**Kick-off: driverless scrubber-dryer with disinfectant fog**

Operators of railway station halls want one machine that scrubs and dries the floor at night and then fogs the hall with disinfectant. We sell to them and to their cleaning contractors, about 300 machines a year. Some buyers will want it without the fog, so that part must be easy to leave off or add.

**Cleaning**
- Scrub a track at least 450 mm wide, to within 50 mm of a wall on one side.
- Take the water up again, in bends too.
- Carry 60 L of clean and 40 L of dirty water.

**Fog**
- At least 2.5 L/h, fine enough not to drip, released at least 1.7 m above the floor.
- At least 45 minutes on one filling.

**Getting about**
- Lifts on site have doors 900 mm wide and 2,100 mm high, and cars 1,400 mm deep. It travels in them alone.
- Dry mass up to 300 kg, for the older platforms.
- At least 3.5 km/h on the level, and 5 percent ramps with all tanks full.
- 24 V, to suit the customers' chargers, and four hours on a charge in ordinary night duty.

**People and surroundings**
- Staff and late passengers walk about. It must slow down for them, stop on touch, and stop ahead of a stair edge from full speed on a wet floor.
- Everything near the floor gets wet with detergent. The fog side sees disinfectant.
- One cleaner fills, empties and rinses it without tools.

**Money and means**
- Factory cost no higher than €14,000.
- We build cleaning machines in small series. No single tool may cost more than €25,000, and final assembly is three fitters with hand tools and a hoist.

## Design

## What a full machine weighs on its wheels

Dry mass is estimated at 262 kg. With 72 L clean water, 46 L dirty and 5 L disinfectant the worst case is 385 kg. I estimate the centre of mass 250 mm ahead of the rear axle. The front castor swivels 650 mm ahead, with its wheels 38 mm off that axis. It then carries up to 385 × 250/612 = 157 kg, and each rear wheel up to 385 × 438/688/2 = 123 kg.

A 5 percent ramp asks 385 × 9.81 × 0.05 = 189 N. Rolling at 2 percent adds 76 N, so 265 N in all.

## Four choices that shape the machine

| Question | Chosen | What loses, and why |
|---|---|---|
| Tanks and body | Two clean-water halves that are also the flanks | Loose tanks in a frame behind covers: every flank is paid for twice, in kilograms and euros |
| Drive | Two driven rear wheels, front castor | One driven, steered front wheel: it needs a friction of 0.18 on the ramp, the rear pair 0.12 |
| Brushes | Two 265 mm discs | One 510 mm disc: its drag twists the machine off course, while two that turn against each other cancel out |
| Fog | Ultrasonic, in a case on the roof | Pressure nozzles make coarser drops; a unit inside the body takes tank room and cannot be left off |

## Two discs without a stripe between them

The discs stand 245 mm apart across the machine, so their tracks overlap by 20 mm and cover 510 mm. Side by side they would collide. With one 110 mm ahead, their centres are 269 mm apart and they clear by 4 mm. The deck sits 53 mm to the right, which puts the brush edge 308 mm from the centre line, beyond the 290 mm flank.

Four 160 mm links keep the deck level. An actuator moves the upper pair at 110 mm. A deck of about 25 kg needs 25 × 9.81 × 160/110 = 357 N of its 750 N. The actuator hangs in a sprung yoke with 24 mm of float, which gives the brushes 35 mm to follow the floor.

At about 29 kg on the floor, friction 0.4 and a mean radius of 100 mm, each brush needs 5.7 Nm. Its gearmotor gives 12 Nm.

## Catching the water in bends

The rear blade is 780 mm wide. On a left bend of 0.6 m radius the right brush's edge runs at 964 mm and the blade tip at about 1,000 mm, so the water is caught. The squeegee swings 15 degrees each way between rubber-capped pins and rolls 3 degrees with the floor.

A wire rope lifts it, so it floats when lowered. Two hand knobs in open slots let a snagged squeegee pull off. The lift uses the same actuator as the deck, and nine of the pivots use one pin.

The width has a price: the guard rollers reach 398 mm, so the brush stays 90 mm from a wall. To reach 50 mm the squeegee must lose 40 mm on each side; on the 0.6 m left bend its tip then runs at about 960 mm, no further out than the brush. At full swing its rollers would also come in to 261 mm, where the tyres reach 277 mm. Swing and tightest bend have to be worked out again.

## Driving, and stopping on a wet floor

Each gearmotor gives 20 Nm rated and 50 Nm peak. On 200 mm wheels that is 400 N for the pair, against 265 N. At 106 rpm the machine runs 4.0 km/h, or 1.11 m/s. A 25 mm shaft in two 6205 bearings carries each wheel, so the gearbox sees torque only. At the outer bearing, 1,200 N × 24 mm and a side force of 600 N × 100 mm bend the shaft to 58 MPa. Tripled for notches that is 174 MPa, against about 300 MPa that even unhardened 42CrMo4 bears in rotating bending.

I assume 1.6 m/s² of braking:

- **People:** slowing to 0.1 m/s takes 382 mm. The scanner's outer field is set to 700 mm, so scanner, relay and driver must react within 286 ms.
- **Touch:** the bumper has 21 mm of rubber ahead of its carrier, but only its 14 mm hollow gives way. From 0.2 m/s a stop takes 12.5 mm, which would leave under 8 ms for reaction. Relay and brake take longer, so the slow speed is 0.1 m/s. From there a stop takes 3.1 mm, and (14 − 3.1) / 100 mm/s leaves about 110 ms, less the travel that trips the bumper; relay and brake must be timed against it.
- **Stairs:** a full stop takes 385 mm. Two floor sensors look 620 mm ahead of the castor, which leaves 235 mm, or about 210 ms, until the brakes bite.

That braking needs 616 N, a friction of 0.28 at the rear wheels even before weight shifts forward. That shift has to be worked out, and grip measured on a wet floor; if it falls short, top speed must drop or the sensors look further ahead.

## Water in the flanks, fog on the roof

The tank halves part on the centre line, so two-piece moulds release them. Five cones in each fuse the inner skin to the flank and limit its bulging. The recovery tank sits between the halves: 0.164 m² × 285 mm up to its level switch gives about 46 L. Dirty water enters a basket that lifts out by hand.

In the atomizer a float valve keeps a shallow pool over a 3 L/h ultrasonic module, and a blower drives the fog up the mast. The branch tips are at 1,812 + 200 × sin 32° = 1,918 mm. Usable disinfectant is 25,000 mm² × 111 mm = 2.8 L. The case stands on four M6 screws and has one plug at the hinge.

Without drains, the tank would have to be lifted down with up to 5 L in it. So tank and pool each have a hand cock in the left side of the case, and each cock takes a 10 mm hose from the box. The tank is emptied first, or its float valve refills the pool. Its cock opens 12 mm above the floor: 25,000 mm² × 12 mm = 0.3 L stays behind and has to be thinned with water.

A friction gas spring holds the roof lid. Fully open it gives 300 N × 55 mm = 16.5 Nm, against an estimated 8 to 11 Nm from the lid. Shut, it gives 42 Nm against 33 Nm with the atomizer empty, but without the atomizer the lid asks only 33 − 8 × 9.81 × 0.26 = 13 Nm. A machine without fog therefore gets a 150 N spring of the same size. That gives 21 Nm, and its friction of 100 N × 108 mm = 11 Nm covers the difference.

## What 300 a year pays for

The tool limit rules out injection moulding for the large skins.

| Pieces | Material | Process | What it asks of the shape |
|---|---|---|---|
| Tank halves, recovery tank, lid, console | HDPE, 5 to 8 mm | Rotational moulding | Even walls, inserts in closed bosses |
| Cowl, sensor panel, cheeks | ABS, 3.5 to 4 mm | Vacuum forming | Draft; openings routed afterwards |
| Chassis, deck, hangers, squeegee arm | S235, mostly 4 to 8 mm | Laser, bending, welding | Tenons locate uprights; pivots drilled in line after welding |
| Wheel shafts; housings | 42CrMo4; aluminium | Turning | Bearing seat in one set-up |
| Blades, skirts | Rubber | Die cutting | Flat strips that bend to their frames |
| Basket, grips, sensor hood | PP, ABS | Injection moulding | Small tools, drafted 2 to 3 mm walls |
| Atomizer case; chamber; mast | Stainless 304; PP; PVC | Laser; sawn pipe and tube | Plain sections |

Motors, actuators, castor, battery, sensors and drivers are bought. The castor is rated for 250 kg against 157 kg.

## Power low, electronics in front

The 24 V, 120 Ah battery lies low near the rear axle and slides out through a rear door. A 125 A fuse and an isolator feed the front tower, where drivers, computer and safety relay sit behind the cowl; a splash test must show that they stay dry. Main power runs along the left of the bay; most signals run along the right. Under the chassis, lamps and range sensors plug into two sealed boxes. The suction pipe is 38 mm outside; the water line is 8 mm hose.

## Building and servicing

1. Weld and coat the chassis; fit the squeegee lift, drives, castor and squeegee arm.
2. Fit the deck actuator, battery and water units, then the tank halves with the vacuum shelf between them.
3. Plug the water hoses; add console, tower with the water loom, base covers and deck, then lay most of the other looms.
4. Close the cowl, lower in the recovery tank, hang the lid, and fit cheeks and rear panels.
5. Fit the squeegee and the atomizer, whose cocks screw in through the case wall.

Slots under wide washers take up the scatter of the moulded tanks. Blades, squeegee and basket come off by hand.

## Check against the brief

| Target | Verdict |
|---|---|
| Track 450 mm | Met: 510 mm |
| 50 mm from a wall | **Missed: 90 mm**; the squeegee's width in bends came first |
| Water taken up in bends | Covered on paper; to be tested |
| 60 L and 40 L | Met: 72 L and 46 L |
| Fog 2.5 L/h, no drips | Module rated 3 L/h; output at the tips to be tested |
| Fog from 1.7 m | Met: 1,918 mm |
| Fog for 45 minutes | Met: 55 minutes at 3 L/h |
| Fog easy to leave off or add | Met: four screws and one plug. Without the unit's 8 kg the lid needs the 150 N gas spring, which changes on two shoulder screws, and a cap in its cable hole |
| Lift doors and car | Met: 796 mm wide, 1,927 mm high, at most 1,280 mm long, with the squeegee raised and swung. Travelling alone isn't shown: how it calls the lift, and scanner fields for a car with 120 mm to spare, must be worked out |
| 300 kg dry | Met by estimate: 262 kg |
| 3.5 km/h | Met: 4.0 km/h |
| 5 percent ramp, full | Met on torque; wet grip to be tested |
| 24 V, four hours | 24 V met. 2,880 Wh allows 720 W on average: **missed** in steady scrubbing: brushes 239 W, vacuum 400 W and rolling 84 W make 723 W before losses and electronics. A larger battery must be sized from a night's duty; the present one fills its bay, so the bay must grow too, within the 300 kg |
| Slow, stop on touch, stop at stairs | Ahead, to be tested: at 0.1 m/s the bumper leaves relay and brake about 110 ms, and grip is the tight point. **Missed behind the nose**: flanks and rear have no bumper or floor sensor. Squeegee and brush deck stick out past any safety edge there, so a safety scanner at each rear corner must stop the machine before it touches. Floor sensors must look behind, and the relay then needs more inputs. Reversing is held to 0.1 m/s, which replaces none of this |
| Detergent and disinfectant | To be tested; motors and actuators under the chassis are IP65, and its steel is coated. The fog side is mostly PP, PVC and stainless steel, with an ABS case lid; buyers must name their disinfectant, as chlorine can pit that steel |
| Filling, emptying, rinsing without tools | Met for filling and emptying; rinsing is to be tried. The disinfectant is awkward to fill: its filler lies under the case lid, through which the mast passes, so the lid needs a flap there. Tank and pool each empty through a hand cock and a hose, so that nobody lifts disinfectant down from the roof; 0.3 L stays in the tank and has to be thinned with water |
| €14,000; €25,000 a tool | Not costed. Tanks as flanks, low-cost moulds, cut sheet and repeated parts serve it, but parts and tools must be priced before release |
| Three fitters, hand tools, hoist | Not shown: bearings need a press and tank fittings a spin welder, so both must arrive ready fitted; the rest is to be tried on the first machine |

Weak spots that stay open:

- Brushes, vacuum and fog at their rated 1,150 W would empty the battery in 2.5 hours; the larger one must allow for it.
- The dirty tank fills before the clean one is empty if more than 64 percent of the water comes back. We must ask buyers whether they can empty it midway.
- The recovery tank is rinsed in place; taking it out means removing the lid. Rinsing through its mouth is to be tried.

The model that follows lacks the narrower squeegee, the larger battery with its bay, the filler's flap, the spring and cap for machines without fog, and the scanners, floor sensors and relay inputs for flanks and rear. Release waits for all of them.

design.py (build123d, millimetres) builds the pieces and their assembly, and ends with product, the parts list, where each made piece names the folder of its shop programs. Its other words: bodies: what moves as one, the first standing still; joins: how the copies of a body hold; joints: a tree, each at 0 in the pose drawn; stops: copies that meet at the end of a range; loops: pins that close a linkage; couples: gears, screws, belts and cables; rolls: how it runs on the floor; springs: their two ends; cables: drawn only; order: each copy with the way it comes from, and how far; show: about six seconds of the product at work; along: threaded on before the wire is fixed; yearly: how many are made in a year; spec: the ratings, loads, sizes and flows of such a product; drives: what moves each axis; harnesses: wires and cables with their ends, holds and runs, cut to length. Part 1 of 7:

FILE: design.py
"""Autonomous scrubber-dryer with a disinfection atomizer. X forward, Y left, Z up; the origin lies on the floor under the rear axle."""

import contextlib
import functools
import math

from build123d import *


# Outlines are lists of corners (u, v) or (u, v, radius): (x, z) seen from the side, (y, z) from the front, (x, y) from above.

# ---- Tank body
FLOOR_Z = 290  # top of the chassis plate
TANK_WALL, RECOVERY_WALL = 6, 8
FLANK_Y, BAY_Y, POST_Y = 272, 210, 165
TANK_REAR, TANK_FRONT, BAY_REAR, POST_X = -182, 522, -105, 375
LEDGE_Z, DOOR_Y, DOOR_Z = 715, 142, 590
TOP_Y, BREATHER_X, CATCH_X, TANK_SEAM = 239.5, 150, 375, 4
WELL_X, WELL_Y, FILLER = (399, 499), 192, (228, 990)  # the filler's well in the left flank: its sides, its back, and the neck's y and z on its sloping floor
NECK_BORE, NECK_SEAT, NECK_FLANGE, NECK_H, BREATHER_D = 68, 74, 84, 14, 12  # the neck overflows outward at 72 L
TANK_SIDE = [(TANK_REAR, FLOOR_Z, 14), (TANK_FRONT, FLOOR_Z, 14), (TANK_FRONT, 1053, 14), (463, 1084, 60), (72, 1119, 20), (-158, 885, 20), (-158, 790, 100), (TANK_REAR, 620, 100)]
TANK_CORNER = 35
BAY = [(BAY_REAR, 200, 24), (600, 200, 24), (600, 1250, 24), (-475, 1250, 24), (BAY_REAR, 880, 24)]
UPPER_BAY = [(2, LEDGE_Z, 14), (POST_X, LEDGE_Z, 14), (POST_X, 1250, 14), (-415, 1250, 14), (-60, 895, 24)]  # its sloping back leads the recovery tank in
GROOVE_RIM = [(-260, 808), (341, 680, 150), (464, 240), (-260, 240)]
GROOVE_FLOOR = [(-250, 754), (303, 619, 150), (438, 250), (-250, 250)]
BULGE_KNEE = [(-230, 694), (230, 572, 130), (361, 262), (-230, 262)]
BULGE_CREST = [(-220, 655), (208, 549, 110), (307, 268), (-220, 268)]
ARCH_RIM = [(-160, 548, 50), (150, 506, 110), (243, 270), (-164, 270)]
ARCH_FLOOR = [(-142, 507, 40), (133, 475, 95), (217, 274), (-146, 274)]
ARCH_PAD = [(-122, 458, 38), (122, 429, 80), (200, 255), (-129, 255)]
GROOVE_Y, KNEE_Y, CREST_Y, ARCH_Y, PAD_Y = 256, 275, 290, 279, 288
RECESS = [(407, 1160, 20), (407, 892, 20), (426, 858, 20), (426, 523, 34), (500, 523, 34), (500, 1160, 20)]
RECESS_Y, DRAIN_X, DRAIN_Y = 215, 463, 243
NOTCH = [(382, 250), (368, 354, 14), (459, 354, 14), (476, 250)]
TANK_PARTING = [(-300, -228), (390, -228), (390, -195), (600, -195), (600, 100), (-300, 100)]  # the inner mould half
BROW = [(362, 200), (480, 200), (480, 366), (362, 366)]  # the groove ends above the valve notch
NICHE = (-147, -250, 735), (-10, -8, 1), (120, 90)  # the facet on the rear corner that bares the level tube: middle, normal, size
KISS_OFFS = [  # cones that fuse the inner skin to the flank, which then bulges 5 mm when full: x, z, and the flank's y
    (90, 830, FLANK_Y), (280, 790, FLANK_Y), (40, 556, CREST_Y), (205, 455, CREST_Y), (30, 402, PAD_Y)]
KISS_TIP, KISS_NECK, KISS_DRAFT = 16, 28.5, 14  # across a cone's tip, and across what fuses
MARK, MARK_FIELD, MARK_H, FLANK_MARK, BULGE_MARK, LID_MARK = 30, 19, 2, (365, 1014), (311, 321), 11  # the square frames: size, sunk field, height, places; the lid's by its angle on the crown

# ---- Roof lid
LID_WALL = 6
ROOF_X, ROOF_Z, ROOF_R = 60, 1182, 2100  # the crown's highest point and its radius
LID_SEAM = [(-84, 1124, 10), (97, 1124, 200), (464, 1090, 60), (520, 1060, 12), (520, 1300, 10), (-84, 1300, 10)]
LID_PARTING = [(-200, 1166), (-80, 1166), (-20, 1138), (97, 1138), (464, 1099), (505, 1077), (600, 1070), (600, 900), (-200, 900)]  # the lower mould half
TONGUE_Y, TONGUE_X = 205, 102
HINGE_X, HINGE_Z, LID_OPEN = -65, 1202, 60
MAST_X, PLINTH_Z, PLINTH = 195, 1197, (338, 268, 38)
SEAL_PAD, SEAL_Z, GASKET_H = (102, -156, 350, 156, 40), 1097, 19  # the pad that shuts the recovery tank; it squeezes the gasket by 7, give or take 5 of scatter

# ---- Cowl and sensor panel
COVER_WALL, PANEL_WALL = 4, 3.5
COWL_REAR, COWL_Z, COWL_Y, DRAFT = 526, 340, 276, 3
COWL_CREASE = [(400, 1106), (676, 972, 130), (728, 240), (400, 240)]  # where side and corner band meet
CREASE_Y, BAND_ANGLE = 267, 42
COWL_NOSE, NOSE_BOW, NOSE_LEAN = 814, 1400, 4
COWL_WINDOW = [(-212, 1200), (-212, 530, 90), (-172, 440, 24), (172, 440, 24), (212, 530, 90), (212, 1200)]
PANEL_LAP, GLUE_LINE, LENS_HOLE = 16, 0.2, 17
PANEL_SIDE = [(400, 1166), (727, 1008, 170), (735, 905, 12), (727, 890, 12), (756, 525, 30), (832, 380), (400, 380)]
LIGHTS = [(713, -152, 871), (713, 152, 871), (774, -118, 466), (774, 118, 466)]  # middle of each light guide's back
LIGHT, LIGHT_BOARD, LIGHT_SCREWS = (88, 18, 20), (84, 20), 72
SIDE_WINDOW_AT, SIDE_WINDOW = (609, 622), (114, 120, 24)

# ---- Cheeks and console
CHEEK_Y, CHEEK_IN, POD_Y = 281, 212, 316
CHEEK_EDGE = [(-220, 832), (-92, 832, 40), (92, 1012, 60), (97, 1122, 40), (82, 1230), (-220, 1230)]
CHEEK_SLIT = [(-117, 1108, 6), (-100, 1100, 6), (-103, 975, 6), (-117, 950, 4)]
CHEEK_SCREW, POCKET_SCREW = (45, 1061), (-270, 1036)
POD_AT, POD_ANGLE, POD_SCREWS = (-24, 950), 45, 150
POD_SLOT, POD_HOLE = (6.5, 4.5), 7  # take up the scatter of the tank's inserts
CONSOLE_WALL, CONSOLE_Y, CONSOLE_X, GRIP_PITCH = 5, 210, -100, 70
SLOPE_TOP, SLOPE_ANGLE, SLOPE_LENGTH = (-192, 1188), 50, 212
SLOPE_FOOT = (SLOPE_TOP[0] - SLOPE_LENGTH * math.cos(math.radians(SLOPE_ANGLE)), SLOPE_TOP[1] - SLOPE_LENGTH * math.sin(math.radians(SLOPE_ANGLE)))
CONSOLE_SIDE = [(CONSOLE_X, 1188, 14), (*SLOPE_TOP, 30), (*SLOPE_FOOT, 24), (-308, 982, 20), (-246, 982, 20), (-172, 880, 14), (CONSOLE_X, 953, 14)]
HAND_POCKET = [(-238, 1104, 8), (-183, 1094, 8), (-248, 1020, 8), (-314, 1012, 6)]

# ---- Base
BASE_Y, BASE_INSET_Y, BASE_TOP, BASE_REAR = 280, 257, 282, -171
BASE_SIDE = [(BASE_REAR, -200), (BASE_REAR, -BASE_Y, 30), (172, -BASE_Y, 20), (208, -BASE_INSET_Y, 20), (438, -BASE_INSET_Y, 20), (474, -BASE_Y, 20), (COWL_REAR - 2, -BASE_Y)]
BASE_EDGE = [(-200, 210), (-40, 212, 60), (20, 218, 90), (118, 160, 30), (165, 180, 30), (200, 208, 40), (440, 226, 100), (560, 234)]
NOSE_Z, NOSE_TOP = 85, 312
NOSE_PLAN = [(400, -289), (730, -272, 30), (810, -178, 30), (830, 0, 1400), (810, 178, 30), (730, 272, 30), (400, 289)]
NOSE_ARCH = [(500, 233), (585, 228, 40), (634, 50), (500, 50)]
SONAR_D, SONAR_PITCH, LAMP_STEM = 25, 28, 16
BUMPER_D, BUMPER_OUT, BUMPER_END = 30, 16, 628
BUMPER_Z, BUMPER_T, BUMPER_SCREWS = 78, 4, [(783, -110), (787, 0), (783, 110)]
WING_X, WING_W, WING_Y = 675, 90, 264  # the brackets under the bumper's wings: middle, width and reach
WING_SCREWS = [(WING_X + x, 14 - WING_Y) for x in (-28, 28)]
SLOT_POST = (700, 253)  # backs the cowl's corner in the scanner's slot
DROP_SENSOR, DROP_TILT, DROP_CASE = (632, 405), 34, (30, 34, 16)  # they look through the scanner's slot at the floor 620 ahead of the castor

# ---- Chassis
PLATE_T = 8
PLATE_PLAN = [(-160, -192, 6), (-121, -192, 10), (-121, -266, 10), (168, -266, 10), (200, -246, 10), (446, -246, 10), (478, -266, 10), (722, -260, 20), (798, -170, 20)]
RAIL, RAIL_WALL, RAIL_Y, RAIL_X = 40, 4, 170, (-155, 750)
TANK_BOLTS = [(-100, 212), (130, 228), (325, 222)]
FLOOR_SLOT, WALL_SLOT, DOOR_SLOT = (21, 11), (19, 7.5), (12, 6.6)  # take up 1 % of scatter in the tanks, and still bear on their inserts
WIDE_WASHERS = {6: (18, 6.4, 1.6), 8: (23, 8.4, 4)}  # over those slots, ISO 7093 and DIN 6340
GROMMET_D = 28
GROMMETS = {"right wheel": (640, -126), "left wheel": (640, 126), "right brush": (598, -112), "left brush": (598, 76), "squeegee": (598, 14),
            "right base": (612, -222), "left base": (612, 222), "water": (495, 58)}
JUNCTION_AT, JUNCTION = (490, 220), (46, 44, 50)  # the sealed boxes under the plate, where the base's sensors and lamps plug in
TIE_SCREW, CHEEK_TIE, WING_TIE = 11, (62, 188), 170  # from a screwed tie mount to its screw; such mounts on the motor cheeks and the bumper's bracket
TOWER_FEET = [(556, y) for y in (-128, -50, 50, 128)]
STRAP_X, STRAP_Y, HOOP_GAP = -45, 145, 4
EXHAUST_AT, EXHAUST_HOLE = (340, -53), 40  # the vacuum motor's air leaves under the chassis
TENON, TENON_H, TENON_PLAY = 30, 5, 0.2  # locate the upright plates for welding
LIDAR_X, PUMP_AT, VALVE_AT, STRAINER_AT = 764, (398, 108), (362, 20), (420, -228)

# ---- Traction: lengths along the axle are measured from the centre line
WHEEL_D, RIM_D, TREAD_IN, TREAD_OUT = 200, 180, 218, 277
AXLE_Z = WHEEL_D / 2
CHEEK_FACE, CHEEK_T = 190, 8
SHAFT_D, BEARING_D, BEARING_W = 25, 52, 15  # 6205
STUB_D, STUB_END = 24, 185.5  # the shaft's end in the gearbox, over which the bearings slip freely
BEARINGS, SEAL_AT, HUB_IN, HUB_OUT, KEYS = (191, 216), 236, 246, 274, [(170, STUB_D / 2 - 4), (260, SHAFT_D / 2 - 4)]
FLANGE_PCD, PILOT_D, CAP_PCD, KEYWAY = 90, 62, 164, 7.97
BRAKE_GROOVE, BRAKE_SCREWS, BRAKE_RISE, BRAKE_TURN = (52, 56), (62, 86), 50, 10  # the brakes' hand release levers
RELEASE_W, RELEASE_T, RELEASE_KNEE, RELEASE_GRIP, RELEASE_BAR = 20, 4, 150, (-232, 236), (16, 280)  # one handle behind the machine lifts both
CASTOR_X, CASTOR_Z, CASTOR_D, CASTOR_TRAIL, CASTOR_HOLES = 650, 130, 100, 38, (80, 105)

# ---- Brush deck, drawn raised
DECK_CLEAR, DECK_Y, DECK_Z, DECK_T = 35, -53, 122, 6
BRUSH_X, BRUSH_PITCH, BRUSH_D = (300, 410), 245, 265  # the left brush runs ahead, so that the tracks overlap by 20, and by 10 when worn
BRUSH_AT = [(x, s * BRUSH_PITCH / 2) for x, s in zip(BRUSH_X, (-1, 1))]
NOZZLES, MANIFOLD_SCREWS, MANIFOLD_INLET, TROUGH = (-47, 123), (-28, 160), 190, (70, 96)  # along the manifold; the nozzles feed a trough in each brush
RIM_PATH = [(120, -186), (222, -271, 240), (580, -262)]  # the right rim's outside, across from the deck's middle
RIM_H, SKIRT_T, BAND_T, SKIRT_SCREWS = 32, 4, 2, (18, 85, 200, 358, 472)
DECK_ROLLER, DECK_SCREWS, BAND_NOTCHES, NOTCH_SCREW_Z = (325, 246), [(202, 194), (372, 206), (474, 160)], (130, 300), 9
LINK, LINK_T, LINK_IN, LINK_DRIVE = 160, 6, 49, 110
LINK_X, LINK_Z, LINK_TILT = 545, (145, 198), 3.6  # the chassis pivots, and the links' rise toward the deck
LUG_X, LUG_RISE = LINK_X - LINK * math.cos(math.radians(LINK_TILT)), LINK * math.sin(math.radians(LINK_TILT))
PUSH_X, PUSH_Z = LINK_X - LINK_DRIVE * math.cos(math.radians(LINK_TILT)), LINK_Z[1] + LINK_DRIVE * math.sin(math.radians(LINK_TILT))
YOKE_Z, YOKE_FEET, YOKE_FLOAT, SPRING_L, MANIFOLD_X = 365.5, 80, 24, 64, 322
BRUSH_WEAR, YOKE_WORK = 15, 10  # spare travel under the floor; the yoke's rise at work, for 29 kg on the brushes
PIN_D, PIN_HOLE, END_PLAY = 10, 10.2, 0.8  # h9 ground bar
LUG_Y, CLIP_Y = LINK_IN - 1 - END_PLAY - LINK_T / 2, LINK_IN + LINK_T + END_PLAY

# ---- Squeegee, dimensioned on the floor and drawn raised
ARM_PIVOT, SQUEEGEE_LIFT, SWING_X, SWING = (85, 165), 9, -150, 15
LEVER_PIVOT, LEVER_DOWN, LEVER_BACK, LEVER_TURN, RAM_PIVOT = (-45, 253), 45, 55, 15, (131, 208)
LEVER_RANGE = 40  # the blades touch at 30; the rest slackens the rope, so that they follow the floor
HUB_Y, ROPE_X, SWING_STOP = LINK_IN - 2, -88, (-40, 70)
SWING_Z, SWING_T, ARM_END = 130, 6, -222  # the swing plate's top and thickness
ROLL_X, ROLL_Z, ROLL, BUFFER = (-122, -218), 103, 3, 20  # it rolls with the floor on two rod ends, whose nuts set its pitch by 1 degree a turn
BEAM_Z, BEAM_T, RIB_T, RIB_H, BLADE_T, FILLER_T = 58, 8, 5, 30, 3, 25
REAR_RIB = [(-153, 390), (-455, 0, 570), (-153, -390)]  # the blade faces of the two ribs
FRONT_RIB = [(-134, -376), (-375, 0, 640), (-134, 376)]
PORT_Z, BLADE_PRESS = (15, 106), 3  # the port's two ends; how far the blades bend until the support wheels bear
PORT_X, KNOB, BEAM_ROLLER, SUPPORT_WHEEL, SUPPORT_D = -279.5, (-262, 150), (-128, 358), (-333, 205), 60
SUPPORT_SLOT, SUPPORT_SLEEVE, WASHER_T = (31, 39), 20, 1.6  # the wheels' height is set in slots, which takes up 6 mm of blade wear

# ---- Bay and tower
BATTERY, BATTERY_STUDS = (-95, -125, 292, 285, 125, 502), [(-80, 40), (-80, 85)]
SHELF_Z, SHELF_X, SHELF_BOLT_X, SHELF_BOLT_Z = 530, (-62, 362), (-20, 260), 660
VACUUM_X, VACUUM_FEET, PIPE_X, PIPE_Z, HOSE_D = 275, 72, (-225, -56), 553, 38
VACUUM_TOP, HORN, SLEEVE_L = 178, (95, 50, 138), 62  # the motor's top, and its exhaust's mouth, from its place on the shelf
PIPE_TOP, INLET_X, INLET_Z = 1000, (-26, 131), 1045
FUSE_AT, DRAIN_AT, STANDPIPE, CUFF_L, CUFF_LAP = (20, 100), (330, -110), 349, 34, 24
NECK, HEAD_RING = 20, 11  # the standpipe's shoulder and O-ring, under its mouth
BASKET_RIM, BASKET_H, BASKET_LIP, GASKET_FOOT = (133, -125, 237, 125, 23), 120, 9, 2  # the basket hangs in the tank's mouth, on the gasket's foot
BASKET_GATE = (150, 63)  # the notch that lets the dirty water in: its width, and its sill under the rim, 16 above the full tank's level
DOME_H, STANDPIPE_FOOT = 75, (30, 68)  # the hollow in the tank's floor, and the standpipe's spigot in it
FLOAT_D, FLOAT_SEAT, FLOAT_Y, FLOAT_RISE, FLOAT_HEAD = 50, 38, 75, 60, 26
FLOAT_REST = -math.sqrt(FLOAT_D ** 2 - FLOAT_SEAT ** 2) / 2 - FLOAT_RISE  # the ball's middle under its seat
RECOVERY_TOP, RECOVERY_NOSE = 1085, 470
RECOVERY_PLAN = [(6, -200, 22), (370, -200, 22), (370, -158, 14), (RECOVERY_NOSE, -158, 22)]
RECOVERY_MOUTH = [(130, -128, 26), (322, -128, 26), (322, 128, 26), (130, 128, 26)]
RECOVERY_RIBS = (80, 300)
INSERT_D, INSERT_L, PORT_D, PORT_SEAT, FILLER_D = {4: 7, 5: 8, 6: 10, 8: 12}, 14, 12, 18, 32
INSERT_GROOVE = (0.5, 7, 10)  # its depth, and its two flanks under the face
WIDE_PORT_D, WIDE_PORT_SEAT, PORT_FLANGE, SIGHT_D, SIGHT_Y, SIGHT_OUT = 20, 26, 3, 16, 205, 20
BALANCE_THREAD, BALANCE_SEAT, BALANCE_D, BALANCE_BORE, BALANCE_STOP = 27, 34, 22, 18, 6  # filled at 20 L/min, the right half lags 45 mm
COCK_AT, COCK_STEM, COCK_BORE = (-146, 213), 86, 13  # the clean water's drain cocks; their handles hang under the base covers
DOOR_BOLT_Y, DOOR_BOLT_Z, SERVICE_BOLT_Z, DOOR_SPLIT = 168, (325, 495), (540, 592), 522
TOWER_T, TOWER_Y, TOWER_BOLT_Y, TOWER_BOLT_Z = 4, 232, 192, (450, 900)
TOWER_FACE, TOWER_FLANGE, FLANGE_WAY, FLANGE_WAY_D = TANK_FRONT + TOWER_T, (375, 930), (565, 470), 20
COWL_SCREW_Y, COWL_SCREW_Z, TAB_Z, TAB_T = 130, 985, 326, 8
CABLE_WAYS = {"Power edging": (66, 353, (84, 70)), "Signal edging": (79, 985, (58, 50))}  # through the tower: y, z and size
MOUNT_FACE, MOUNT_SCREWS = TOWER_FACE + 4, [(y, z) for y in (-168, 168) for z in (410, 675, 940)]
UNITS = {  # on the mounting plate: y, z, width, height, depth
    "Traction driver": (-78, 478, 140, 90, 45), "Cleaning driver": (78, 478, 140, 90, 45),
    "Safety relay": (-120, 603, 67.5, 90, 70), "Distribution block": (0, 603, 130, 70, 35), "Contactor": (116, 603, 60, 66, 55),
    "Converter": (108, 742, 70, 100, 32), "Computer": (-50, 868, 190, 84, 70), "Router": (104, 868, 84, 70, 30)}
BOARD_AT, BOARD, BOARD_HOLES, BOARD_T, STANDOFF = (-55, 742), (170, 110), (160, 100), 1.6, 8
CAMERA_X, CAMERA_Z, BRACKET_Y, BRACKET_TOP = 682, 993.5, 42, 1036
BRACKET_SCREWS = [(y, z) for y in (-32, 32) for z in (1006, 1028)]
FRAME_T, FRAME_BOLTS, CAMERA_HOLE = 3, [(-50, 955), (10, 1015)], (-38, 1048)
CONSOLE_MOUTH = [(-140, 1020, 20), (140, 1020, 20), (140, 1155, 20), (-140, 1155, 20)]
STAY_FOOT, STAY_TOP, STAY_FACE, ROOF_HOLE = (-192, 1066), (-6, 1104), -104, (58, 50)  # the spring gives 42, 29 and 17 Nm at 0, 30 and 60 degrees; the lid asks 33 to 46, 23 to 33 and 8 to 11
STAY_Y, STAY_LUG_T, SPREADER_T, CHECK_T = STAY_FACE + 14.8, 8, 5, 1.5
STAY_CHANNEL, CHANNEL_Y, CHANNEL_W = [(-110, 1100, 8), (26, 1100, 8), (-110, 1180, 8)], STAY_FACE + 12, 40  # in the lid's underside: the stay lies in it when the lid is raised

# ---- Atomizer
CASE, CASE_T, CASE_CORNER, CASE_TOP, CASE_SEAM = (300, 226), 1.2, 25, 1478, 40
CASE_FLOOR = PLINTH_Z + 2
STATUS_PANEL, STATUS_LAMPS = (132, 1200, 250, 1262), [(148, 1247), (234, 1247)]
DRIVER_X, DRIVER_Y = (142, 240), CASE_T + 12 - CASE[1] / 2
AGENT_PLAN, AGENT_TOP, AGENT_WALL = [(80, -80, 22), (335, -80, 22), (335, 80, 22), (80, 80, 22)], 1385, 4
CHAMBER_D, CHAMBER_WALL, CHAMBER_TOP, BLOWER_Z, CRADLE_Z = 125, 5, 1445, 1404, 1295
SOCKET_FOOT, SOCKET_RING, SOCKET_SCREW_Z = 1420, 1426, 1437
POOL_FLOOR, MODULE_D, MODULE_RING, VALVE_STEM = 4, 106, 5, 12  # the chamber's floor, the mist module's flange and its O-ring's height, the float valve's stem
MAST_D, MAST_WALL, MAST_FOOT, HUB_Z, HUB_TOP, HUB_D = 75, 3, 1428, 1743, 1862, 77
MAST_SEAM, MAST_SEAMS, HUB_SEAMS = (3, 0.6), (1490, 1740), (1747, 1815)  # four lengthwise lines: width and depth, and their ends on mast and hub
BRANCH_D, BRANCH_TIP, BRANCH_BORE, BRANCH_Z, BRANCH_RISE, BRANCH_REACH, HEAD_TURN = 28, 23, 18, 1812, 32, (28, 200), 25


# ======== Drawing aids

UP = (Align.CENTER, Align.CENTER, Align.MIN)
DOWN = (Align.CENTER, Align.CENTER, Align.MAX)
SIDES = (-1, 1)  # right, left
X, Y, Z = Vector(1, 0, 0), Vector(0, 1, 0), Vector(0, 0, 1)


def sin(degrees):
    return math.sin(math.radians(degrees))


def cos(degrees):
    return math.cos(math.radians(degrees))


def tan(degrees):
    return math.tan(math.radians(degrees))


def side(y):
    """The plane for an (x, z) outline; it extrudes toward the machine's right."""
    return Plane.XZ.offset(-y)


def front(x):
    return Plane.YZ.offset(x)


def plan(z):
    return Plane.XY.offset(z)


def at(point, axis=Z, x=None):
    """The place with its origin at point and its z along axis."""
    axis = Vector(axis).normalized()
    x = Vector(x) if x is not None else (Y if abs(axis.X) > 0.99 else X)
    return Location(Plane(Vector(point), x - axis * x.dot(axis), axis))


def path(corners, closed=False):
    """Lines through the corners, rounded where a corner has a radius."""
    points, spans = [Vector(c[0], c[1]) for c in corners], []
    for k, (corner, p) in enumerate(zip(corners, points)):
        if len(corner) < 3 or corner[2] <= 0:
            spans.append((p, None, p))
            continue
        a, b = (points[k - 1] - p).normalized(), (points[(k + 1) % len(points)] - p).normalized()
        half = a.get_angle(b) / 2
        reach = corner[2] / tan(half)
        spans.append((p + a * reach, p + (a + b).normalized() * (corner[2] / sin(half) - corner[2]), p + b * reach))
    edges = []
    for k, (start, middle, end) in enumerate(spans):
        if middle is not None:
            edges.append(Edge.make_three_point_arc(start, middle, end))
        onward = spans[(k + 1) % len(spans)][0]
        if (closed or k < len(spans) - 1) and (onward - end).length > 1e-5:
            edges.append(Edge.make_line(end, onward))
    return Wire(edges)


def outline(corners):
    face = Face(path(corners, closed=True))
    return face if face.normal_at().Z > 0 else Face(path(corners[::-1], closed=True))


def inset(corners, by):
    """The same outline moved inward; its radii shrink and grow with it."""
    points = [Vector(c[0], c[1]) for c in corners]
    hand = math.copysign(1, sum(a.cross(b).Z for a, b in zip(points, points[1:] + points[:1])))
    moved = []
    for k, (corner, p) in enumerate(zip(corners, points)):
        a, b = (p - points[k - 1]).normalized(), (points[(k + 1) % len(points)] - p).normalized()
        q = p + Z.cross(a + b) * (hand * by / (1 + a.dot(b)))
        radius = [corner[2] - by * math.copysign(1, hand * a.cross(b).Z)] if len(corner) > 2 else []
        moved.append((q.X, q.Y, *radius))
    return moved


def oblong(u0, v0, u1, v1, radius=0):
    return [(u, v, radius) if radius else (u, v) for u, v in ((u0, v0), (u1, v0), (u1, v1), (u0, v1))]


def both_sides(half):
    """A plan outline from its right half."""
    return half + [(c[0], -c[1], *c[2:]) for c in half[::-1]]


def strip(points, t, radius=None):
    """The section of bent sheet: one face follows the points, and the metal lies to their left. radius is the inside of each bend, unless the point gives its own on that face."""
    line, near, far = [Vector(*p[:2]) for p in points], [], []
    for k, p in enumerate(line):
        a, b = (p - line[k - 1] if k else line[1] - p).normalized(), (line[k + 1] - p if k + 1 < len(line) else p - line[k - 1]).normalized()
        q, left = p + Z.cross(a + b) * (t / (1 + a.dot(b))), a.cross(b).Z > 0
        r = points[k][2] if len(points[k]) > 2 else radius + t * left if 0 < k < len(line) - 1 else 0
        near.append((p.X, p.Y, r))
        far.append((q.X, q.Y, r and (r - t if left else r + t)))
    return near + far[::-1]


def beside(points, by):
    """The path that runs alongside, to the left."""
    return [p if p[2] else p[:2] for p in strip(points, by)[:len(points) - 1:-1]]


def along(points, distances, z):
    """Places on a path in plan, facing to its right."""
    line = path(points)
    return [at(line @ (d / line.length) + Z * z, (line % (d / line.length)).cross(Z), line % (d / line.length)) for d in distances]


def block(x0, y0, z0, x1, y1, z1):
    return Solid.make_box(x1 - x0, y1 - y0, z1 - z0, Plane((x0, y0, z0)))


def spin(profile, mode=Mode.ADD):
    """Revolves an (r, z) outline about Z, in the part that is being built."""
    revolve(Plane.XZ * outline(profile), Axis.Z, mode=mode)


def post(place, d, length):
    """A cylinder up from a place, in the part that is being built."""
    with Locations(place):
        Cylinder(d / 2, length, align=UP)


def holes(centres, d):
    """Round holes in the sketch that is being built."""
    with Locations(*centres):
        Circle(d / 2, mode=Mode.SUBTRACT)


def slots(centres, size, turn=0):
    """Slots in the sketch that is being built; size is length and width."""
    with Locations(*centres):
        SlotOverall(*size, rotation=turn, mode=Mode.SUBTRACT)


def slab(plane, corners, depth, edge=0):
    """An outline extruded from a plane, both rims rounded by edge."""
    solid = Solid.extrude(plane * outline(corners), plane.z_dir * depth)
    rims = [e for f in solid.faces().filter_by(plane) for e in f.edges()]
    return solid.fillet(edge, rims) if edge else solid


def ramp(*levels):
    """A solid with straight slopes between outlines, each given as (plane, corners)."""
    return Solid.make_loft([plane * path(corners, closed=True) for plane, corners in levels], ruled=True)


def pad(plane, corners, depth, slopes, edge=0, inward=0):
    """A faceted pad: its top is the outline on the plane, and each side falls away at its slope. The corners run anticlockwise."""
    points = [Vector(*c) for c in corners]
    solid = Solid.make_box(2000, 2000, depth - inward, Plane((-1000, -1000, -depth)))
    for a, b, slope in zip(points, points[1:] + points[:1], slopes):
        normal = (b - a).normalized().cross(Z) * sin(slope) + Z * cos(slope)
        solid = solid.split(Plane(a - normal * inward, z_dir=normal), keep=Keep.BOTTOM)
    if edge:
        solid = solid.fillet(edge - inward, [e for e in solid.edges() if e.center().Z > 0.01 - depth])
    return plane * solid


def cored(form, cores, w):
    """A rotationally moulded form less what stands in its mould, each core as (place, tip radius, depth, corner, draft). The wall grows round the cores too, and gathers at their roots."""
    for place, r, deep, corner, draft in cores:
        tip, web = r + w * tan(45 - draft / 2), w / 5
        foot = tip + (deep - web) * tan(draft)
        root = [(foot + web + w + 1, 1), (foot, -w - web)] if w else [(tip + (deep + 1) * tan(draft), 1)]
        form -= place * Solid.revolve(Plane.XZ * outline([(0, 1), *root, (tip, -deep - w, corner + 0.85 * w), (0, -deep - w)]), 360, Axis.Z)
    return form


def insert_length(d):
    return INSERT_L + (d == 8) * 2


def insert_outline(d):
    """A mould-in insert's outside; the plastic fills its groove and so anchors it."""
    r, (deep, top, foot) = INSERT_D[d] / 2, INSERT_GROOVE
    return [(0, 0), (r, 0), (r, -top), (r - deep, -top), (r - deep, -foot), (r, -foot), (r, -insert_length(d), 2), (0, -insert_length(d))]


def bossed(form, piece, w):
    """The form with the piece's inserts standing in its mould: each ends up in a closed boss."""
    inserts = [(d, place) for d, places in INSERTS[piece] for place in places]
    if w:
        return cored(form, [(place, INSERT_D[d] / 2, insert_length(d), 2, 0) for d, place in inserts], w)
    for d, place in inserts:
        form -= place * Solid.revolve(Plane.XZ * outline([(0, 1), (INSERT_D[d] / 2, 1), *insert_outline(d)[2:]]), 360, Axis.Z)
    return form


def facing(x, z, rise):
    """A plane on the centre line that looks forward and upward by rise; outlines on it are (y, up)."""
    return Plane((x, 0, z), x_dir=Y, z_dir=(cos(rise), 0, sin(rise)))


def taper(low, high, height):
    """A symmetric outline, low wide at its foot and high wide at its head."""
    return [(-low / 2, -height / 2), (low / 2, -height / 2), (high / 2, height / 2), (-high / 2, height / 2)]


def creases(part, least=52):
    """The edges at which two faces meet at more than that angle."""
    faces = {}
    for face in part.faces():
        for edge in face.edges():
            faces.setdefault(edge, []).append(face)
    return [e for e, f in faces.items() if len(f) == 2 and e.length > 0.01 and f[0].normal_at(e @ 0.5).get_angle(f[1].normal_at(e @ 0.5)) > least]


def drill(places, d, depth):
    """Holes from each place down its own z, in the part that is being built."""
    with Locations(*places):
        Cylinder(d / 2, depth, align=DOWN, mode=Mode.SUBTRACT)


def slotted(places, way, depth):
    """Slots for the screws at a tank's inserts, through a wall that lies on them, in the part that is being built."""
    with BuildSketch(*(Plane(at(p.position, Plane(p).z_dir, way)) for p in places)) as sketch:
        SlotOverall(*WALL_SLOT)
    extrude(sketch.sketch, amount=depth, mode=Mode.SUBTRACT)


def other_side(place):
    """The place that mirrors this one across the machine."""
    plane = Plane(place)
    flip = lambda v: Vector(v.X, -v.Y, v.Z)
    return at(flip(plane.origin), flip(plane.z_dir), -flip(plane.x_dir))


def on_slope(a, b, x, y, way=None):
    """A place on the face between two corners of a side outline that runs anticlockwise."""
    return at((x, y, a[1] + (x - a[0]) * (b[1] - a[1]) / (b[0] - a[0])), (b[1] - a[1], 0, a[0] - b[0]), way)


def on_wall(corners, k, along, z):
    """A place on the outside of an upright wall, along the side that starts at corner k."""
    a, b = Vector(*corners[k][:2], z), Vector(*corners[k + 1][:2], z)
    way = (b - a).normalized()
    return at(a + way * along, way.cross(Z), way)


# ======== Skin. Each form takes w: 0 gives its outside, a wall's thickness its inside.

POD = Plane((POD_AT[0], -POD_Y, POD_AT[1]), x_dir=(cos(POD_ANGLE), 0, sin(POD_ANGLE)), z_dir=-Y)
BULGE_FOOT = Plane((0, 8 - FLANK_Y, FLOOR_Z), z_dir=(0, -1, -1))
LEVEL_EYE, WIDE_EYE = facing(695, 1012, 0), facing(737, 939, 14)


@functools.cache
def tank_form(w, drain=True):
    """The right half of the tank body; the left mirrors it, with the filler's well in place of the drain recess. The body parts on the centre line so that two-piece moulds release it"""
    shift = w / 3  # keeps the wall even on the flank's slopes
    rooms = [  # each with the radius of its rim
        (slab(side(60), inset(BAY, -w), 60 + POST_Y + w, 10 + w), 11),
        (slab(side(-100), inset(UPPER_BAY, -w), BAY_Y - 100 + w, 10 + w), 9),  # the recovery tank's bay
        (slab(side(-100), inset(oblong(BAY_REAR + 45, 355, POST_X - 90, LEDGE_Z - 100, 30), -w), BAY_Y - 100 + w, 10 + w), 9),  # stiffens the inner wall
        (slab(front(-250), inset(oblong(-DOOR_Y, 200, DOOR_Y, DOOR_Z, 20), -w), 200), 9),  # battery doorway
        (slab(side(w - RECESS_Y), inset(RECESS, -w), 120, 4 + w), 9),
        (slab(side(0), inset(oblong(DRAIN_X - 22, 560, DRAIN_X + 22, 670, 20), -w), 240), 9),  # the drain hose's way in
        (slab(side(0), inset(NOTCH, -w), 320), 9)]
    well = [(-WELL_Y, 1160, 14), (-WELL_Y, sum(FILLER) - WELL_Y, 14), (-330, sum(FILLER) - 330, 14), (-330, 1160, 14)]  # what is spilt runs down the flank
    well = slab(front(WELL_X[0] - w), inset(well, -w), WELL_X[1] - WELL_X[0] + 2 * w, 6 + w), 9
    corners = [(plan(z), inset([(x, 20), (x, -y, TANK_CORNER), (600, -y - 12), (600, 20)], w))
               for x, y, z in ((TANK_REAR - 1, CREST_Y + 1, 280), (TANK_REAR - 1, CREST_Y + 1, 620), (-160, FLANK_Y + 1, 790), (-160, FLANK_Y + 1, 1130))]
    with BuildPart() as form:
        add(slab(side(-TANK_SEAM / 2 - w), inset(TANK_SIDE, w), FLANK_Y - TANK_SEAM / 2 - 2 * w, 12 - w))
        for room, rim in rooms if drain else [*rooms[:4], well]:
            add(room, mode=Mode.SUBTRACT)
            fillet(creases(form.part, 10), rim - w)
        add(ramp((side(w - FLANK_Y), inset(GROOVE_RIM, -shift)), (side(w - GROOVE_Y), inset(GROOVE_FLOOR, -shift))) - pad(side(-FLANK_Y - 2), BROW, 30, (40, 40, 32, 40), 0, w), mode=Mode.SUBTRACT)
        with BuildPart():  # the stepped bulge over the wheel
            add(ramp((side(w - GROOVE_Y), inset(GROOVE_FLOOR, 4 + shift)), (side(w - KNEE_Y), inset(BULGE_KNEE, shift)), (side(w - CREST_Y), inset(BULGE_CREST, shift))))
            add(ramp((side(w - CREST_Y), inset(ARCH_RIM, -shift)), (side(w - ARCH_Y), inset(ARCH_FLOOR, -shift))), mode=Mode.SUBTRACT)
            add(ramp((side(w - ARCH_Y), inset(ARCH_PAD, shift)), (side(w - PAD_Y), inset(ARCH_PAD, 13 + shift))))
            add(slab(side(0), inset(TANK_SIDE, w), 300) - slab(side(0), inset(NOTCH, -10), 300), mode=Mode.INTERSECT)
            split(bisect_by=BULGE_FOOT.offset(-w), keep=Keep.BOTTOM)
        add(ramp(*corners), mode=Mode.INTERSECT)  # rounded rear corner
        niche, (wide, high) = Plane(at(*NICHE[:2], Z)), NICHE[2]
        add(pad(niche, taper(high, high, wide), 40, (30, 10, 30, 10), 0, -w).mirror(niche), mode=Mode.SUBTRACT)
        if w:
            with Locations(*(at((x, w - 1.5 - outer, z), Y) for x, z, outer in KISS_OFFS)):
                Cone(KISS_NECK / 2 + 1.5, KISS_NECK / 2 - 3.5, 5, align=UP, mode=Mode.SUBTRACT)
    return cored(form.part, [(at((x, -BAY_Y, z), Y), KISS_TIP / 2, outer - BAY_Y - 1.5 * TANK_WALL, 5, KISS_DRAFT) for x, z, outer in KISS_OFFS], w)


def square_pad(place, w):
    """A square frame round a sunk field; the wall's inside follows the field."""
    field = Plane(place).offset(MARK_H - 1.2)
    if w:
        return pad(field, taper(MARK, MARK, MARK), 10, [45] * 4, 0, w)
    return pad(Plane(place).offset(MARK_H), taper(MARK, MARK, MARK), 10, [45] * 4) - pad(field, taper(MARK_FIELD, MARK_FIELD, MARK_FIELD), 3, [45] * 4).mirror(field)


def tank_core():
    """What the right half's inner mould takes in: all behind the parting, and the cones."""
    cones = [(at((x, 1.25 * TANK_WALL - outer, z), Y), outer - BAY_Y) for x, z, outer in KISS_OFFS]
    return slab(plan(200), TANK_PARTING, 1100) + [place * Solid.make_cone(KISS_TIP / 2 + 1, KISS_TIP / 2 + 1 + deep * tan(KISS_DRAFT), deep) for place, deep in cones]


@functools.cache
def lid_form(w):
    section = [(-FLANK_Y, 1000), (FLANK_Y, 1000), (FLANK_Y, ROOF_Z - 38, 22), (222, ROOF_Z, 45), (-222, ROOF_Z, 45), (-FLANK_Y, ROOF_Z - 38, 22)]
    crown = Axis((ROOF_X, 0, ROOF_Z - ROOF_R), Y)
    with BuildPart() as form:
        revolve((front(ROOF_X) * outline(inset(section, w))).rotate(crown, -6), crown, 22)
        with BuildSketch(plan(PLINTH_Z - w)):
            with Locations((MAST_X, 0)):
                RectangleRounded(PLINTH[0] - 2 * w, PLINTH[1] - 2 * w, PLINTH[2] - w)
        extrude(amount=-60)
        rim = form.faces().filter_by(Plane.XY).sort_by(Axis.Z)[-1].edges()
        root = [e for e in form.edges(Select.NEW) if e not in rim]
        fillet(root, 4 + w)
        fillet(form.faces().filter_by(Plane.XY).sort_by(Axis.Z)[-1].edges(), 8 - w)
        add(slab(side(FLANK_Y - 0.3 - w), inset(LID_SEAM, w), 2 * (FLANK_Y - 0.3 - w), 9 - w), mode=Mode.INTERSECT)
        for s in SIDES:  # the cheeks flank a narrower tongue
            add(slab(plan(1000), inset(oblong(-150, s * TONGUE_Y, TONGUE_X, s * 320, 6), -w), 300), mode=Mode.SUBTRACT)
        fillet([e for e in creases(form.part, 60) if e.center().X < TONGUE_X + 10], 8.5 - w)
        ridge = [(HINGE_X - 18, 1140, 10), (HINGE_X - 18, HINGE_Z + 18, 18), (HINGE_X + 10, HINGE_Z + 18, 18), (HINGE_X + 70, 1165, 10), (HINGE_X + 70, 1140, 10)]
        add(slab(side(TONGUE_Y - 0.3 - w), inset(ridge, w), 2 * (TONGUE_Y - 0.3 - w), 8.5 - w))
        add(square_pad(at((ROOF_X, -247, ROOF_Z - 19), (0, -38, 50)), w).rotate(crown, LID_MARK))
        for point, normal in [((520, 0, 1116), (0.62, 0, 0.78)), *(((520, s * 222, 1118), (0.52, s * 0.52, 0.68)) for s in SIDES)]:  # the nose falls to the cowl
            split(bisect_by=Plane(point, z_dir=normal).offset(-w), keep=Keep.BOTTOM)
        seal = oblong(*SEAL_PAD)
        add(ramp((plan(SEAL_Z + w), inset(seal, w * tan(18))), (plan(SEAL_Z + 30 + w), inset(seal, w * tan(18) - 42))))
        add(slab(side(CHANNEL_Y + CHANNEL_W / 2 + w), inset(STAY_CHANNEL, -w), CHANNEL_W + 2 * w, 5 + w), mode=Mode.SUBTRACT)
    return form.part


@functools.cache
def cowl_form(w):
    band = lambda y: inset(COWL_CREASE, w / cos(BAND_ANGLE) - (CREASE_Y - abs(y)) * tan(BAND_ANGLE))
    with BuildPart() as form:
        add(ramp(*((side(y), band(y)) for y in (-290, -150, 150, 290))))
        for s in SIDES:
            split(bisect_by=Plane((COWL_REAR, s * COWL_Y, 0), z_dir=(sin(DRAFT), s * cos(DRAFT), 0)).offset(-w), keep=Keep.BOTTOM)
        flanks = [f for f in form.faces() if abs(f.normal_at().Y) > 0.99]
        fillet([e for f in flanks for e in f.edges() if e.center().X > 480 and e.center().Z > 300], 20 - w)
        with BuildSketch(Plane((COWL_NOSE, 0, COWL_Z), x_dir=(cos(NOSE_LEAN), 0, sin(NOSE_LEAN)), z_dir=(-sin(NOSE_LEAN), 0, cos(NOSE_LEAN)))):
            with Locations((-NOSE_BOW, 0)):
                Circle(NOSE_BOW - w)
        extrude(amount=1000, both=True, mode=Mode.INTERSECT)
    return form.part


@functools.cache
def panel_form(w):
    brow = lambda up: inset([PANEL_SIDE[0], PANEL_SIDE[1], (740, 840), (400, 840)], -up)
    sharp = lambda angle, half, low, high: [e for e in creases(form.part, angle) if e.center().X > 480 and abs(e.center().Y) < half and low < e.center().Z < high]
    with BuildPart() as form:
        with BuildSketch(side(260)):
            add(outline(inset(PANEL_SIDE, w)))
        extrude(amount=520)
        add(cowl_form(COVER_WALL + GLUE_LINE + w) + Solid.make_box(400, 260, 800, Plane((450, -130, 500))), mode=Mode.INTERSECT)
        fillet(sharp(20, 225, 400, 1200), 8 - w)
        steps = [(150, -14), (116, 4.2), (111.5, 5.5), (108, 5.5), (105, 4.5), (102, 2.8), (99.5, 2), (97, 2), (93, 3.5), (83, 11), (77, 13), (0, 13)]  # the spine across: y, and height over the wings
        rows = inset(steps + [(0, -50), (150, -50)], w)[:len(steps) - 1]
        spine = ramp(*((side(y), brow(up)) for y, up in [(-y, up) for y, up in rows] + rows[::-1]))
        add(spine.split(Plane((735, 0, 897), z_dir=(cos(20), 0, -sin(20))).offset(-w), keep=Keep.BOTTOM))
        add(pad(facing(752, 680, 5), taper(250, 110, 270), 25, (30, 14, 14, 14), 0, w) & block(600, -195, 400, 900, 195, 950))  # shield
        add(pad(facing(764, 876, 4), taper(104, 108, 10), 42, (34, 42, 32, 42), 8, w))  # visor of the downward camera
        add(pad(facing(776, 618, 6), taper(112, 96, 150), 34, (20, 38, 12, 38), 8, w))  # tongue
        fillet(sharp(20, 110, 515, 770), 5 + w)
        add(pad(facing(766, 521, 5), taper(80, 84, 8), 40, (36, 18, 22, 18), 0, -w).mirror(facing(766, 521, 5)), mode=Mode.SUBTRACT)  # scoop under the tongue
        fillet(sharp(45, 110, 490, 560), 5 - w)
        add(pad(LEVEL_EYE, taper(84, 84, 40), 50, (54, 32, 5, 32), 6, -w).mirror(LEVEL_EYE), mode=Mode.SUBTRACT)  # level camera's recess
        add(pad(WIDE_EYE, taper(130, 136, 18), 12, (30, 34, 22, 34), 0, -w).mirror(WIDE_EYE), mode=Mode.SUBTRACT)  # wide camera's recess
        fillet(sharp(45, 10, 920, 928), 6 - w)
        fillet(sharp(68, 100, 965, 1000), 5 - w)
    return form.part


@functools.cache
def cheek_form(w):
    with BuildPart() as form:
        with BuildSketch(plan(800)):
            add(outline(inset([(-170, -170), (-165, -CHEEK_Y, 42), (130, -CHEEK_Y), (136, -170)], w)))
        extrude(amount=420)
        add(slab(front(-200), inset([(-160, 800), (-300, 810), (-300, 1100), (-228, 1182, 30), (-160, 1188)], w), 400), mode=Mode.INTERSECT)
        fillet([e for e in creases(form.part, 20) if e.center().Z > 1100 and e.center().Y < -180 and e.center().X < 110], 9 - w)
        add(pad(POD, [(-94, -28), (112, -28), (88, 28), (-94, 28)], 42, (76, 58, 58, 78), 7, w))
        fillet([e for e in creases(form.part, 45) if abs(e.center().Y + CHEEK_Y - w) < 0.1 and 820 < e.center().Z < 1100 and e.center().X < 110], 2 + w)
        with Locations(at((CHEEK_SCREW[0], w - FLANK_Y - COVER_WALL, CHEEK_SCREW[1]), -Y)):  # the screw's dimple
            Cone(9 + w * tan(22.5), 19 + w * tan(22.5), 10, align=UP, mode=Mode.SUBTRACT)
    return form.part


@functools.cache
def console_form(w):
    with BuildPart() as form:
        add(slab(side(CONSOLE_Y - w), inset(CONSOLE_SIDE, w), 2 * (CONSOLE_Y - w), 12 - w))
        for s in SIDES:
            floor = inset(HAND_POCKET, -1 - w * tan(22.5))
            add(ramp((side(s * (CONSOLE_Y - 8 - w)), floor), (side(s * (CONSOLE_Y + 1 - w)), inset(floor, -9))), mode=Mode.SUBTRACT)
    return form.part


@functools.cache
def nose_form(w):
    with BuildPart() as form:
        with BuildSketch(plan(NOSE_Z - 30)):
            add(outline(inset(NOSE_PLAN, w)))
        extrude(amount=NOSE_TOP - NOSE_Z + 60)
    return form.part


@functools.cache
def recovery_form(w):
    with BuildPart() as form:
        add(slab(plan(LEDGE_Z + w), inset(both_sides(RECOVERY_PLAN), w), RECOVERY_TOP - LEDGE_Z - 2 * w, 14 - w))
        for place in pair([at((x, 2 - BAY_Y, (LEDGE_Z + RECOVERY_TOP) / 2), -Y) for x in RECOVERY_RIBS]):  # ribs centre it in its bay
            add(pad(Plane(place), oblong(-12, -120, 12, 120), 18, (20, 22, 20, 22), 0, w))
    return cored(form.part, [(at((VACUUM_X, 0, LEDGE_Z), -Z), 50, DOME_H, 14, 8)], w)


@functools.cache
def agent_form(w):
    return slab(plan(CASE_FLOOR + w), inset(AGENT_PLAN, w), AGENT_TOP - CASE_FLOOR - 2 * w, 9 - w)


def shell(form, wall):
    return form(0) - form(wall)


# ---- Where things sit in the skin: each place stands on the outside, with z pointing out

TANK_INSERTS = {  # on the right half, by what they hold: thread and places
    "chassis": (8, [at((x, -y, FLOOR_Z), -Z) for x, y in TANK_BOLTS]),
    "tower": (6, [at((TANK_FRONT, -TOWER_BOLT_Y, z), X) for z in TOWER_BOLT_Z]),
    "shelf": (6, [at((x, -POST_Y, SHELF_BOLT_Z), Y) for x in SHELF_BOLT_X]),
    "frame": (6, [at((x, -BAY_Y, z), Y) for x, z in FRAME_BOLTS]),
    "door": (5, [at((TANK_REAR, -DOOR_BOLT_Y, z), -X) for z in DOOR_BOLT_Z]),
    "panel": (5, [at((TANK_REAR, -DOOR_BOLT_Y, z), -X) for z in SERVICE_BOLT_Z]),
    "cheek": (5, [at((CHEEK_SCREW[0], -FLANK_Y, CHEEK_SCREW[1]), -Y)]),
    "camera": (4, [at(POD.from_local_coords((s * POD_SCREWS / 2, 0, FLANK_Y - POD_Y)), -Y) for s in SIDES])}
CLIP_AT = at((DRAIN_X, -RECESS_Y, 960), -Y)
BALANCE_PORT, FEED_PORT, CLEAN_LEVEL = at((298, -POST_Y, 326), Y), at((342, -POST_Y, 326), Y), at((325, -POST_Y, 385), Y)
COCK_PORT = at((COCK_AT[0], -COCK_AT[1], FLOOR_Z), -Z, -X)  # in the floor, so that the half runs empty
SIGHT_PORTS = [at((TANK_REAR, -SIGHT_Y, 324), -X, Z), on_slope(TANK_SIDE[6], TANK_SIDE[7], -162, -SIGHT_Y, -Z)]  # the level tube's ends
FILLER_AT = at((sum(WELL_X) / 2, *FILLER), Y + Z)
BREATHER_AT, CATCH_AT = (on_slope(TANK_SIDE[3], TANK_SIDE[4], x, -TOP_Y) for x in (BREATHER_X, CATCH_X))  # under the lid
KEEPER_AT = on_slope(LID_SEAM[1], LID_SEAM[2], CATCH_X + 0.5, -TOP_Y)
DIRTY_LEVEL = at((RECOVERY_NOSE, -20, 1008), X)  # trips 15 mm of water before 30 L/s of air pull the float shut
RECOVERY_PORTS = [(at((RECOVERY_PLAN[0][0], 0, INLET_Z), -X), HOSE_D), (at((VACUUM_X, 0, LEDGE_Z + DOME_H), -Z), 50), (at((*DRAIN_AT, LEDGE_Z), -Z), 32), (DIRTY_LEVEL, PORT_SEAT)]
SLOPE = Location(Plane((SLOPE_TOP[0], 0, SLOPE_TOP[1]), x_dir=(-cos(SLOPE_ANGLE), 0, -sin(SLOPE_ANGLE)), z_dir=(-sin(SLOPE_ANGLE), 0, cos(SLOPE_ANGLE))))  # x down the console's face, y to the right
SCREEN_AT, STOP_AT, KEY_AT, RESET_AT = SLOPE * Pos(103, 0), SLOPE * Pos(52, -168), SLOPE * Pos(52, 178), SLOPE * Pos(112, -148)
KEY_NOTCHES = [p * Pos(0, 11.3) for p in (KEY_AT, RESET_AT)]  # take the lugs that keep the switches from turning
GRIPS = [SLOPE * Pos(140, s * 186) for s in SIDES]
SCREEN_SCREWS = [SCREEN_AT * Pos(x, y) for x in (-72, 72) for y in (-116, 116)]
GRIP_SCREWS = [grip * Pos(s * GRIP_PITCH / 2, 0) for grip in GRIPS for s in SIDES]
POCKET_SCREWS = [at((POCKET_SCREW[0], s * (CONSOLE_Y - 8), POCKET_SCREW[1]), Y * s) for s in SIDES]
CONSOLE_BOLTS = [at((CONSOLE_X, s * 170, z), X) for s in SIDES for z in (1000, 1100)]
CASE_BOLTS = [at((MAST_X + x, y, PLINTH_Z)) for x in (-120, 120) for y in (-90, 90)]  # four M6 on 240 x 180
LID_PIVOTS = [at((HINGE_X, s * (TONGUE_Y - 0.3), HINGE_Z), Y * s) for s in SIDES]
STAY_SCREWS = [at((STAY_TOP[0] + a * 32, CHANNEL_Y + b * 48, LID_SEAM[0][1]), -Z) for a in SIDES for b in SIDES]
LID_TIE = at((-10, ROOF_HOLE[1], LID_SEAM[0][1]), -Z)
NOSE_BOW_X = path(NOSE_PLAN).bounding_box().max.X - NOSE_PLAN[3][2]  # the centre of the base's bowed front
NOSE_SONARS = [on_wall(NOSE_PLAN, 0, 222, 250), on_wall(NOSE_PLAN, 1, 40, 258), at((NOSE_BOW_X, 0, 262), (cos(3.8), -sin(3.8), 0), Y) * Pos(0, 0, NOSE_PLAN[3][2])]
NOSE_LAMP = on_wall(NOSE_PLAN, 1, 64, 186)
SIDE_SONARS = [at((-7, -BASE_Y, 245), -Y), at((260, -BASE_INSET_Y, 241), -Y)]
SIDE_LAMP = at((-80, -BASE_Y, 243), -Y)
NOSE_BRACKETS = [on_wall(NOSE_PLAN, 0, along, FLOOR_Z - PLATE_T) * Pos(0, 0, -COVER_WALL) for along in (160, 285)]
SIDE_BRACKETS = [at((x, COVER_WALL - y, FLOOR_Z - PLATE_T), -Y) for x, y in ((-104, BASE_Y), (130, BASE_Y), (400, BASE_INSET_Y))]
COWL_WALL = [(COWL_REAR, -COWL_Y), (COWL_REAR + 100, 100 * tan(DRAFT) - COWL_Y)]

WINDOW_AT = on_wall(COWL_WALL, 0, SIDE_WINDOW_AT[0] - COWL_REAR, SIDE_WINDOW_AT[1])
TAB_AT = on_wall(COWL_WALL, 0, 16, TAB_Z) * Pos(0, 0, -COVER_WALL)
BROW_RISE = 90 + math.degrees(math.atan2(PANEL_SIDE[1][1] - PANEL_SIDE[0][1], PANEL_SIDE[1][0] - PANEL_SIDE[0][0]))
TOP_POD = Location(facing(*PANEL_SIDE[0], BROW_RISE)) * Pos(0, -178, 13)  # on the spine
POD_AXIS = Plane((0, 0, 0), x_dir=X, z_dir=(0, cos(BROW_RISE), sin(BROW_RISE)))  # upright, seen from the spine
VISOR = Location(facing(764, 876, 4)) * Pos(0, -5) * Rot(34, 0, 0) * Pos(0, -24)  # the visor's underside
LEVEL_PANE = Location(LEVEL_EYE) * Pos(0, -6)
EYE_SLOTS = [oblong(-34, p.position.Z - 6.5, 34, p.position.Z + 6.5, 6) for p in (LEVEL_PANE, VISOR)]
LIGHT_SLOTS = [oblong(y - LIGHT[0] / 2, z - LIGHT[1] / 2, y + LIGHT[0] / 2, z + LIGHT[1] / 2, 8) for _, y, z in LIGHTS]
POD_OPENING = [(POD_AT[0] + u * cos(POD_ANGLE) - v * sin(POD_ANGLE), POD_AT[1] + u * sin(POD_ANGLE) + v * cos(POD_ANGLE), r) for u, v, r in oblong(-64, -12, 64, 12, 8)]
PANEL_EDGE = inset(COWL_WINDOW, -PANEL_LAP)
BASE_CUT = [(-220, 100), (-220, 210), *BASE_EDGE[1:], (560, 100)]


def pair(places):
    """Places on the right, and their twins on the left."""
    places = places if isinstance(places, list) else [places]
    return places + [other_side(p) for p in places]


HALF_INSERTS = [*TANK_INSERTS.values(), (4, [CATCH_AT])]
INSERTS = {  # moulded in
    "Tank half right": HALF_INSERTS + [(5, [CLIP_AT])],
    "Tank half left": [(d, [other_side(p) for p in places]) for d, places in HALF_INSERTS],
    "Roof lid": [(6, CASE_BOLTS), (8, LID_PIVOTS), (5, STAY_SCREWS), (4, pair(KEEPER_AT))],
    "Console": [(6, CONSOLE_BOLTS), (4, POCKET_SCREWS), (5, GRIP_SCREWS)]}
HALF_PORTS = [(BALANCE_PORT, BALANCE_SEAT), (COCK_PORT, WIDE_PORT_SEAT), (BREATHER_AT, BREATHER_D)]
TANK_PORTS = {  # drilled: place and size
    "Tank half right": HALF_PORTS + [(p, WIDE_PORT_SEAT) for p in SIGHT_PORTS] + [(p, PORT_SEAT) for p in (FEED_PORT, CLEAN_LEVEL)],
    "Tank half left": [(other_side(p), d) for p, d in HALF_PORTS]}


def right_tank_form(w):
    flank = [at(*tank_form(0).find_intersection_points(Axis((x, -400, z), Y))[0]) for x, z in (FLANK_MARK, BULGE_MARK)]
    return bossed(tank_form(w) + [square_pad(place, w).split(BULGE_FOOT.offset(-w), keep=Keep.BOTTOM) for place in flank], "Tank half right", w)


def make_tank_half_right():
    with BuildPart() as tank:
        add(shell(right_tank_form, TANK_WALL))
        for place, d in TANK_PORTS["Tank half right"]:
            drill([place], d, 10)
    return tank.part


def left_tank_form(w):
    return bossed(tank_form(w, False).mirror(Plane.XZ), "Tank half left", w)


def make_tank_half_left():
    with BuildPart() as tank:
        add(shell(left_tank_form, TANK_WALL))
        for place, d in TANK_PORTS["Tank half left"] + [(FILLER_AT, NECK_SEAT)]:
            drill([place], d, 10)
    return tank.part


def make_recovery_tank():  # 46 L up to its level switch, 49 L until the float shuts
    with BuildPart() as tank:
        add(shell(recovery_form, RECOVERY_WALL))
        with BuildSketch(plan(RECOVERY_TOP)):
            add(outline(RECOVERY_MOUTH))
        extrude(amount=-10, mode=Mode.SUBTRACT)
        for place, d in RECOVERY_PORTS:
            drill([place], d, 10)
    return tank.part


def roof_form(w):
    fan = lambda first, last: [(HINGE_X, HINGE_Z), *((HINGE_X + 17 * cos(a), HINGE_Z + 17 * sin(a)) for a in range(first, last + 1, (last - first) // 4))]
    form = bossed(lid_form(w), "Roof lid", w)
    for s in SIDES if w else []:  # the pivots' bosses fuse with the ridge
        form -= ramp(*((side(s * (TONGUE_Y - deep)), fan(*angles)) for deep, angles in ((0, (42, 206)), (15.5, (42, 206)), (20, (70, 186)))))
    return form


def make_roof_lid():
    with BuildPart() as lid:
        add(shell(roof_form, LID_WALL))
        drill([LID_TIE], 6, 9)
        drill([at((*ROOF_HOLE, PLINTH_Z))], 16, 80)  # the atomizer's cable
    return lid.part


def desk_form(w):
    return bossed(console_form(w), "Console", w)


def make_console():
    with BuildPart() as console:
        add(shell(desk_form, CONSOLE_WALL))
        with BuildSketch(front(CONSOLE_X)):  # reaches the switches' nuts
            add(outline(CONSOLE_MOUTH))
        extrude(amount=-8, mode=Mode.SUBTRACT)
        drill([STOP_AT, KEY_AT, RESET_AT, SCREEN_AT], 22.5, 8)  # 22 mm mounting holes, IEC 60947-5-1
        drill(KEY_NOTCHES + SCREEN_SCREWS, 4.5, 8)
    return console.part


def cowl_tool_form(w):
    """The cowl as formed: flat across the top of its window."""
    return cowl_form(w).split(facing(*COWL_CREASE[0], BROW_RISE).offset(60 - w), keep=Keep.BOTTOM)


def cowl_blank():
    return shell(cowl_tool_form, COVER_WALL) & block(COWL_REAR, -300, COWL_Z, 900, 300, 1300)


def make_cowl():
    with BuildPart() as cowl:
        add(cowl_blank())
        with BuildSketch(front(COWL_REAR - 10)):
            add(outline(COWL_WINDOW))
        extrude(amount=400, mode=Mode.SUBTRACT)
        drill(pair(WINDOW_AT), 50, 6)  # behind the side windows
    return cowl.part


def panel_blank():
    half, low = PANEL_EDGE[-1][0], PANEL_EDGE[2][1]
    return shell(panel_form, PANEL_WALL) & block(COWL_REAR + 1, -half, low, 900, half, 1300)


def make_sensor_panel():
    with BuildPart() as panel:  # its edges lie behind the cowl
        add(panel_blank())
        with BuildSketch(front(COWL_REAR)):
            for slot in EYE_SLOTS + LIGHT_SLOTS:
                add(outline(slot))
        extrude(amount=400, mode=Mode.SUBTRACT)
        drill([Location(WIDE_EYE)], LENS_HOLE, 5)
        drill([TOP_POD], 22, 5)  # passes the top camera's plug
    return panel.part


def cheek_blank():
    return shell(cheek_form, COVER_WALL) & block(-300, -400, 820, 110, -CHEEK_IN, 1300)
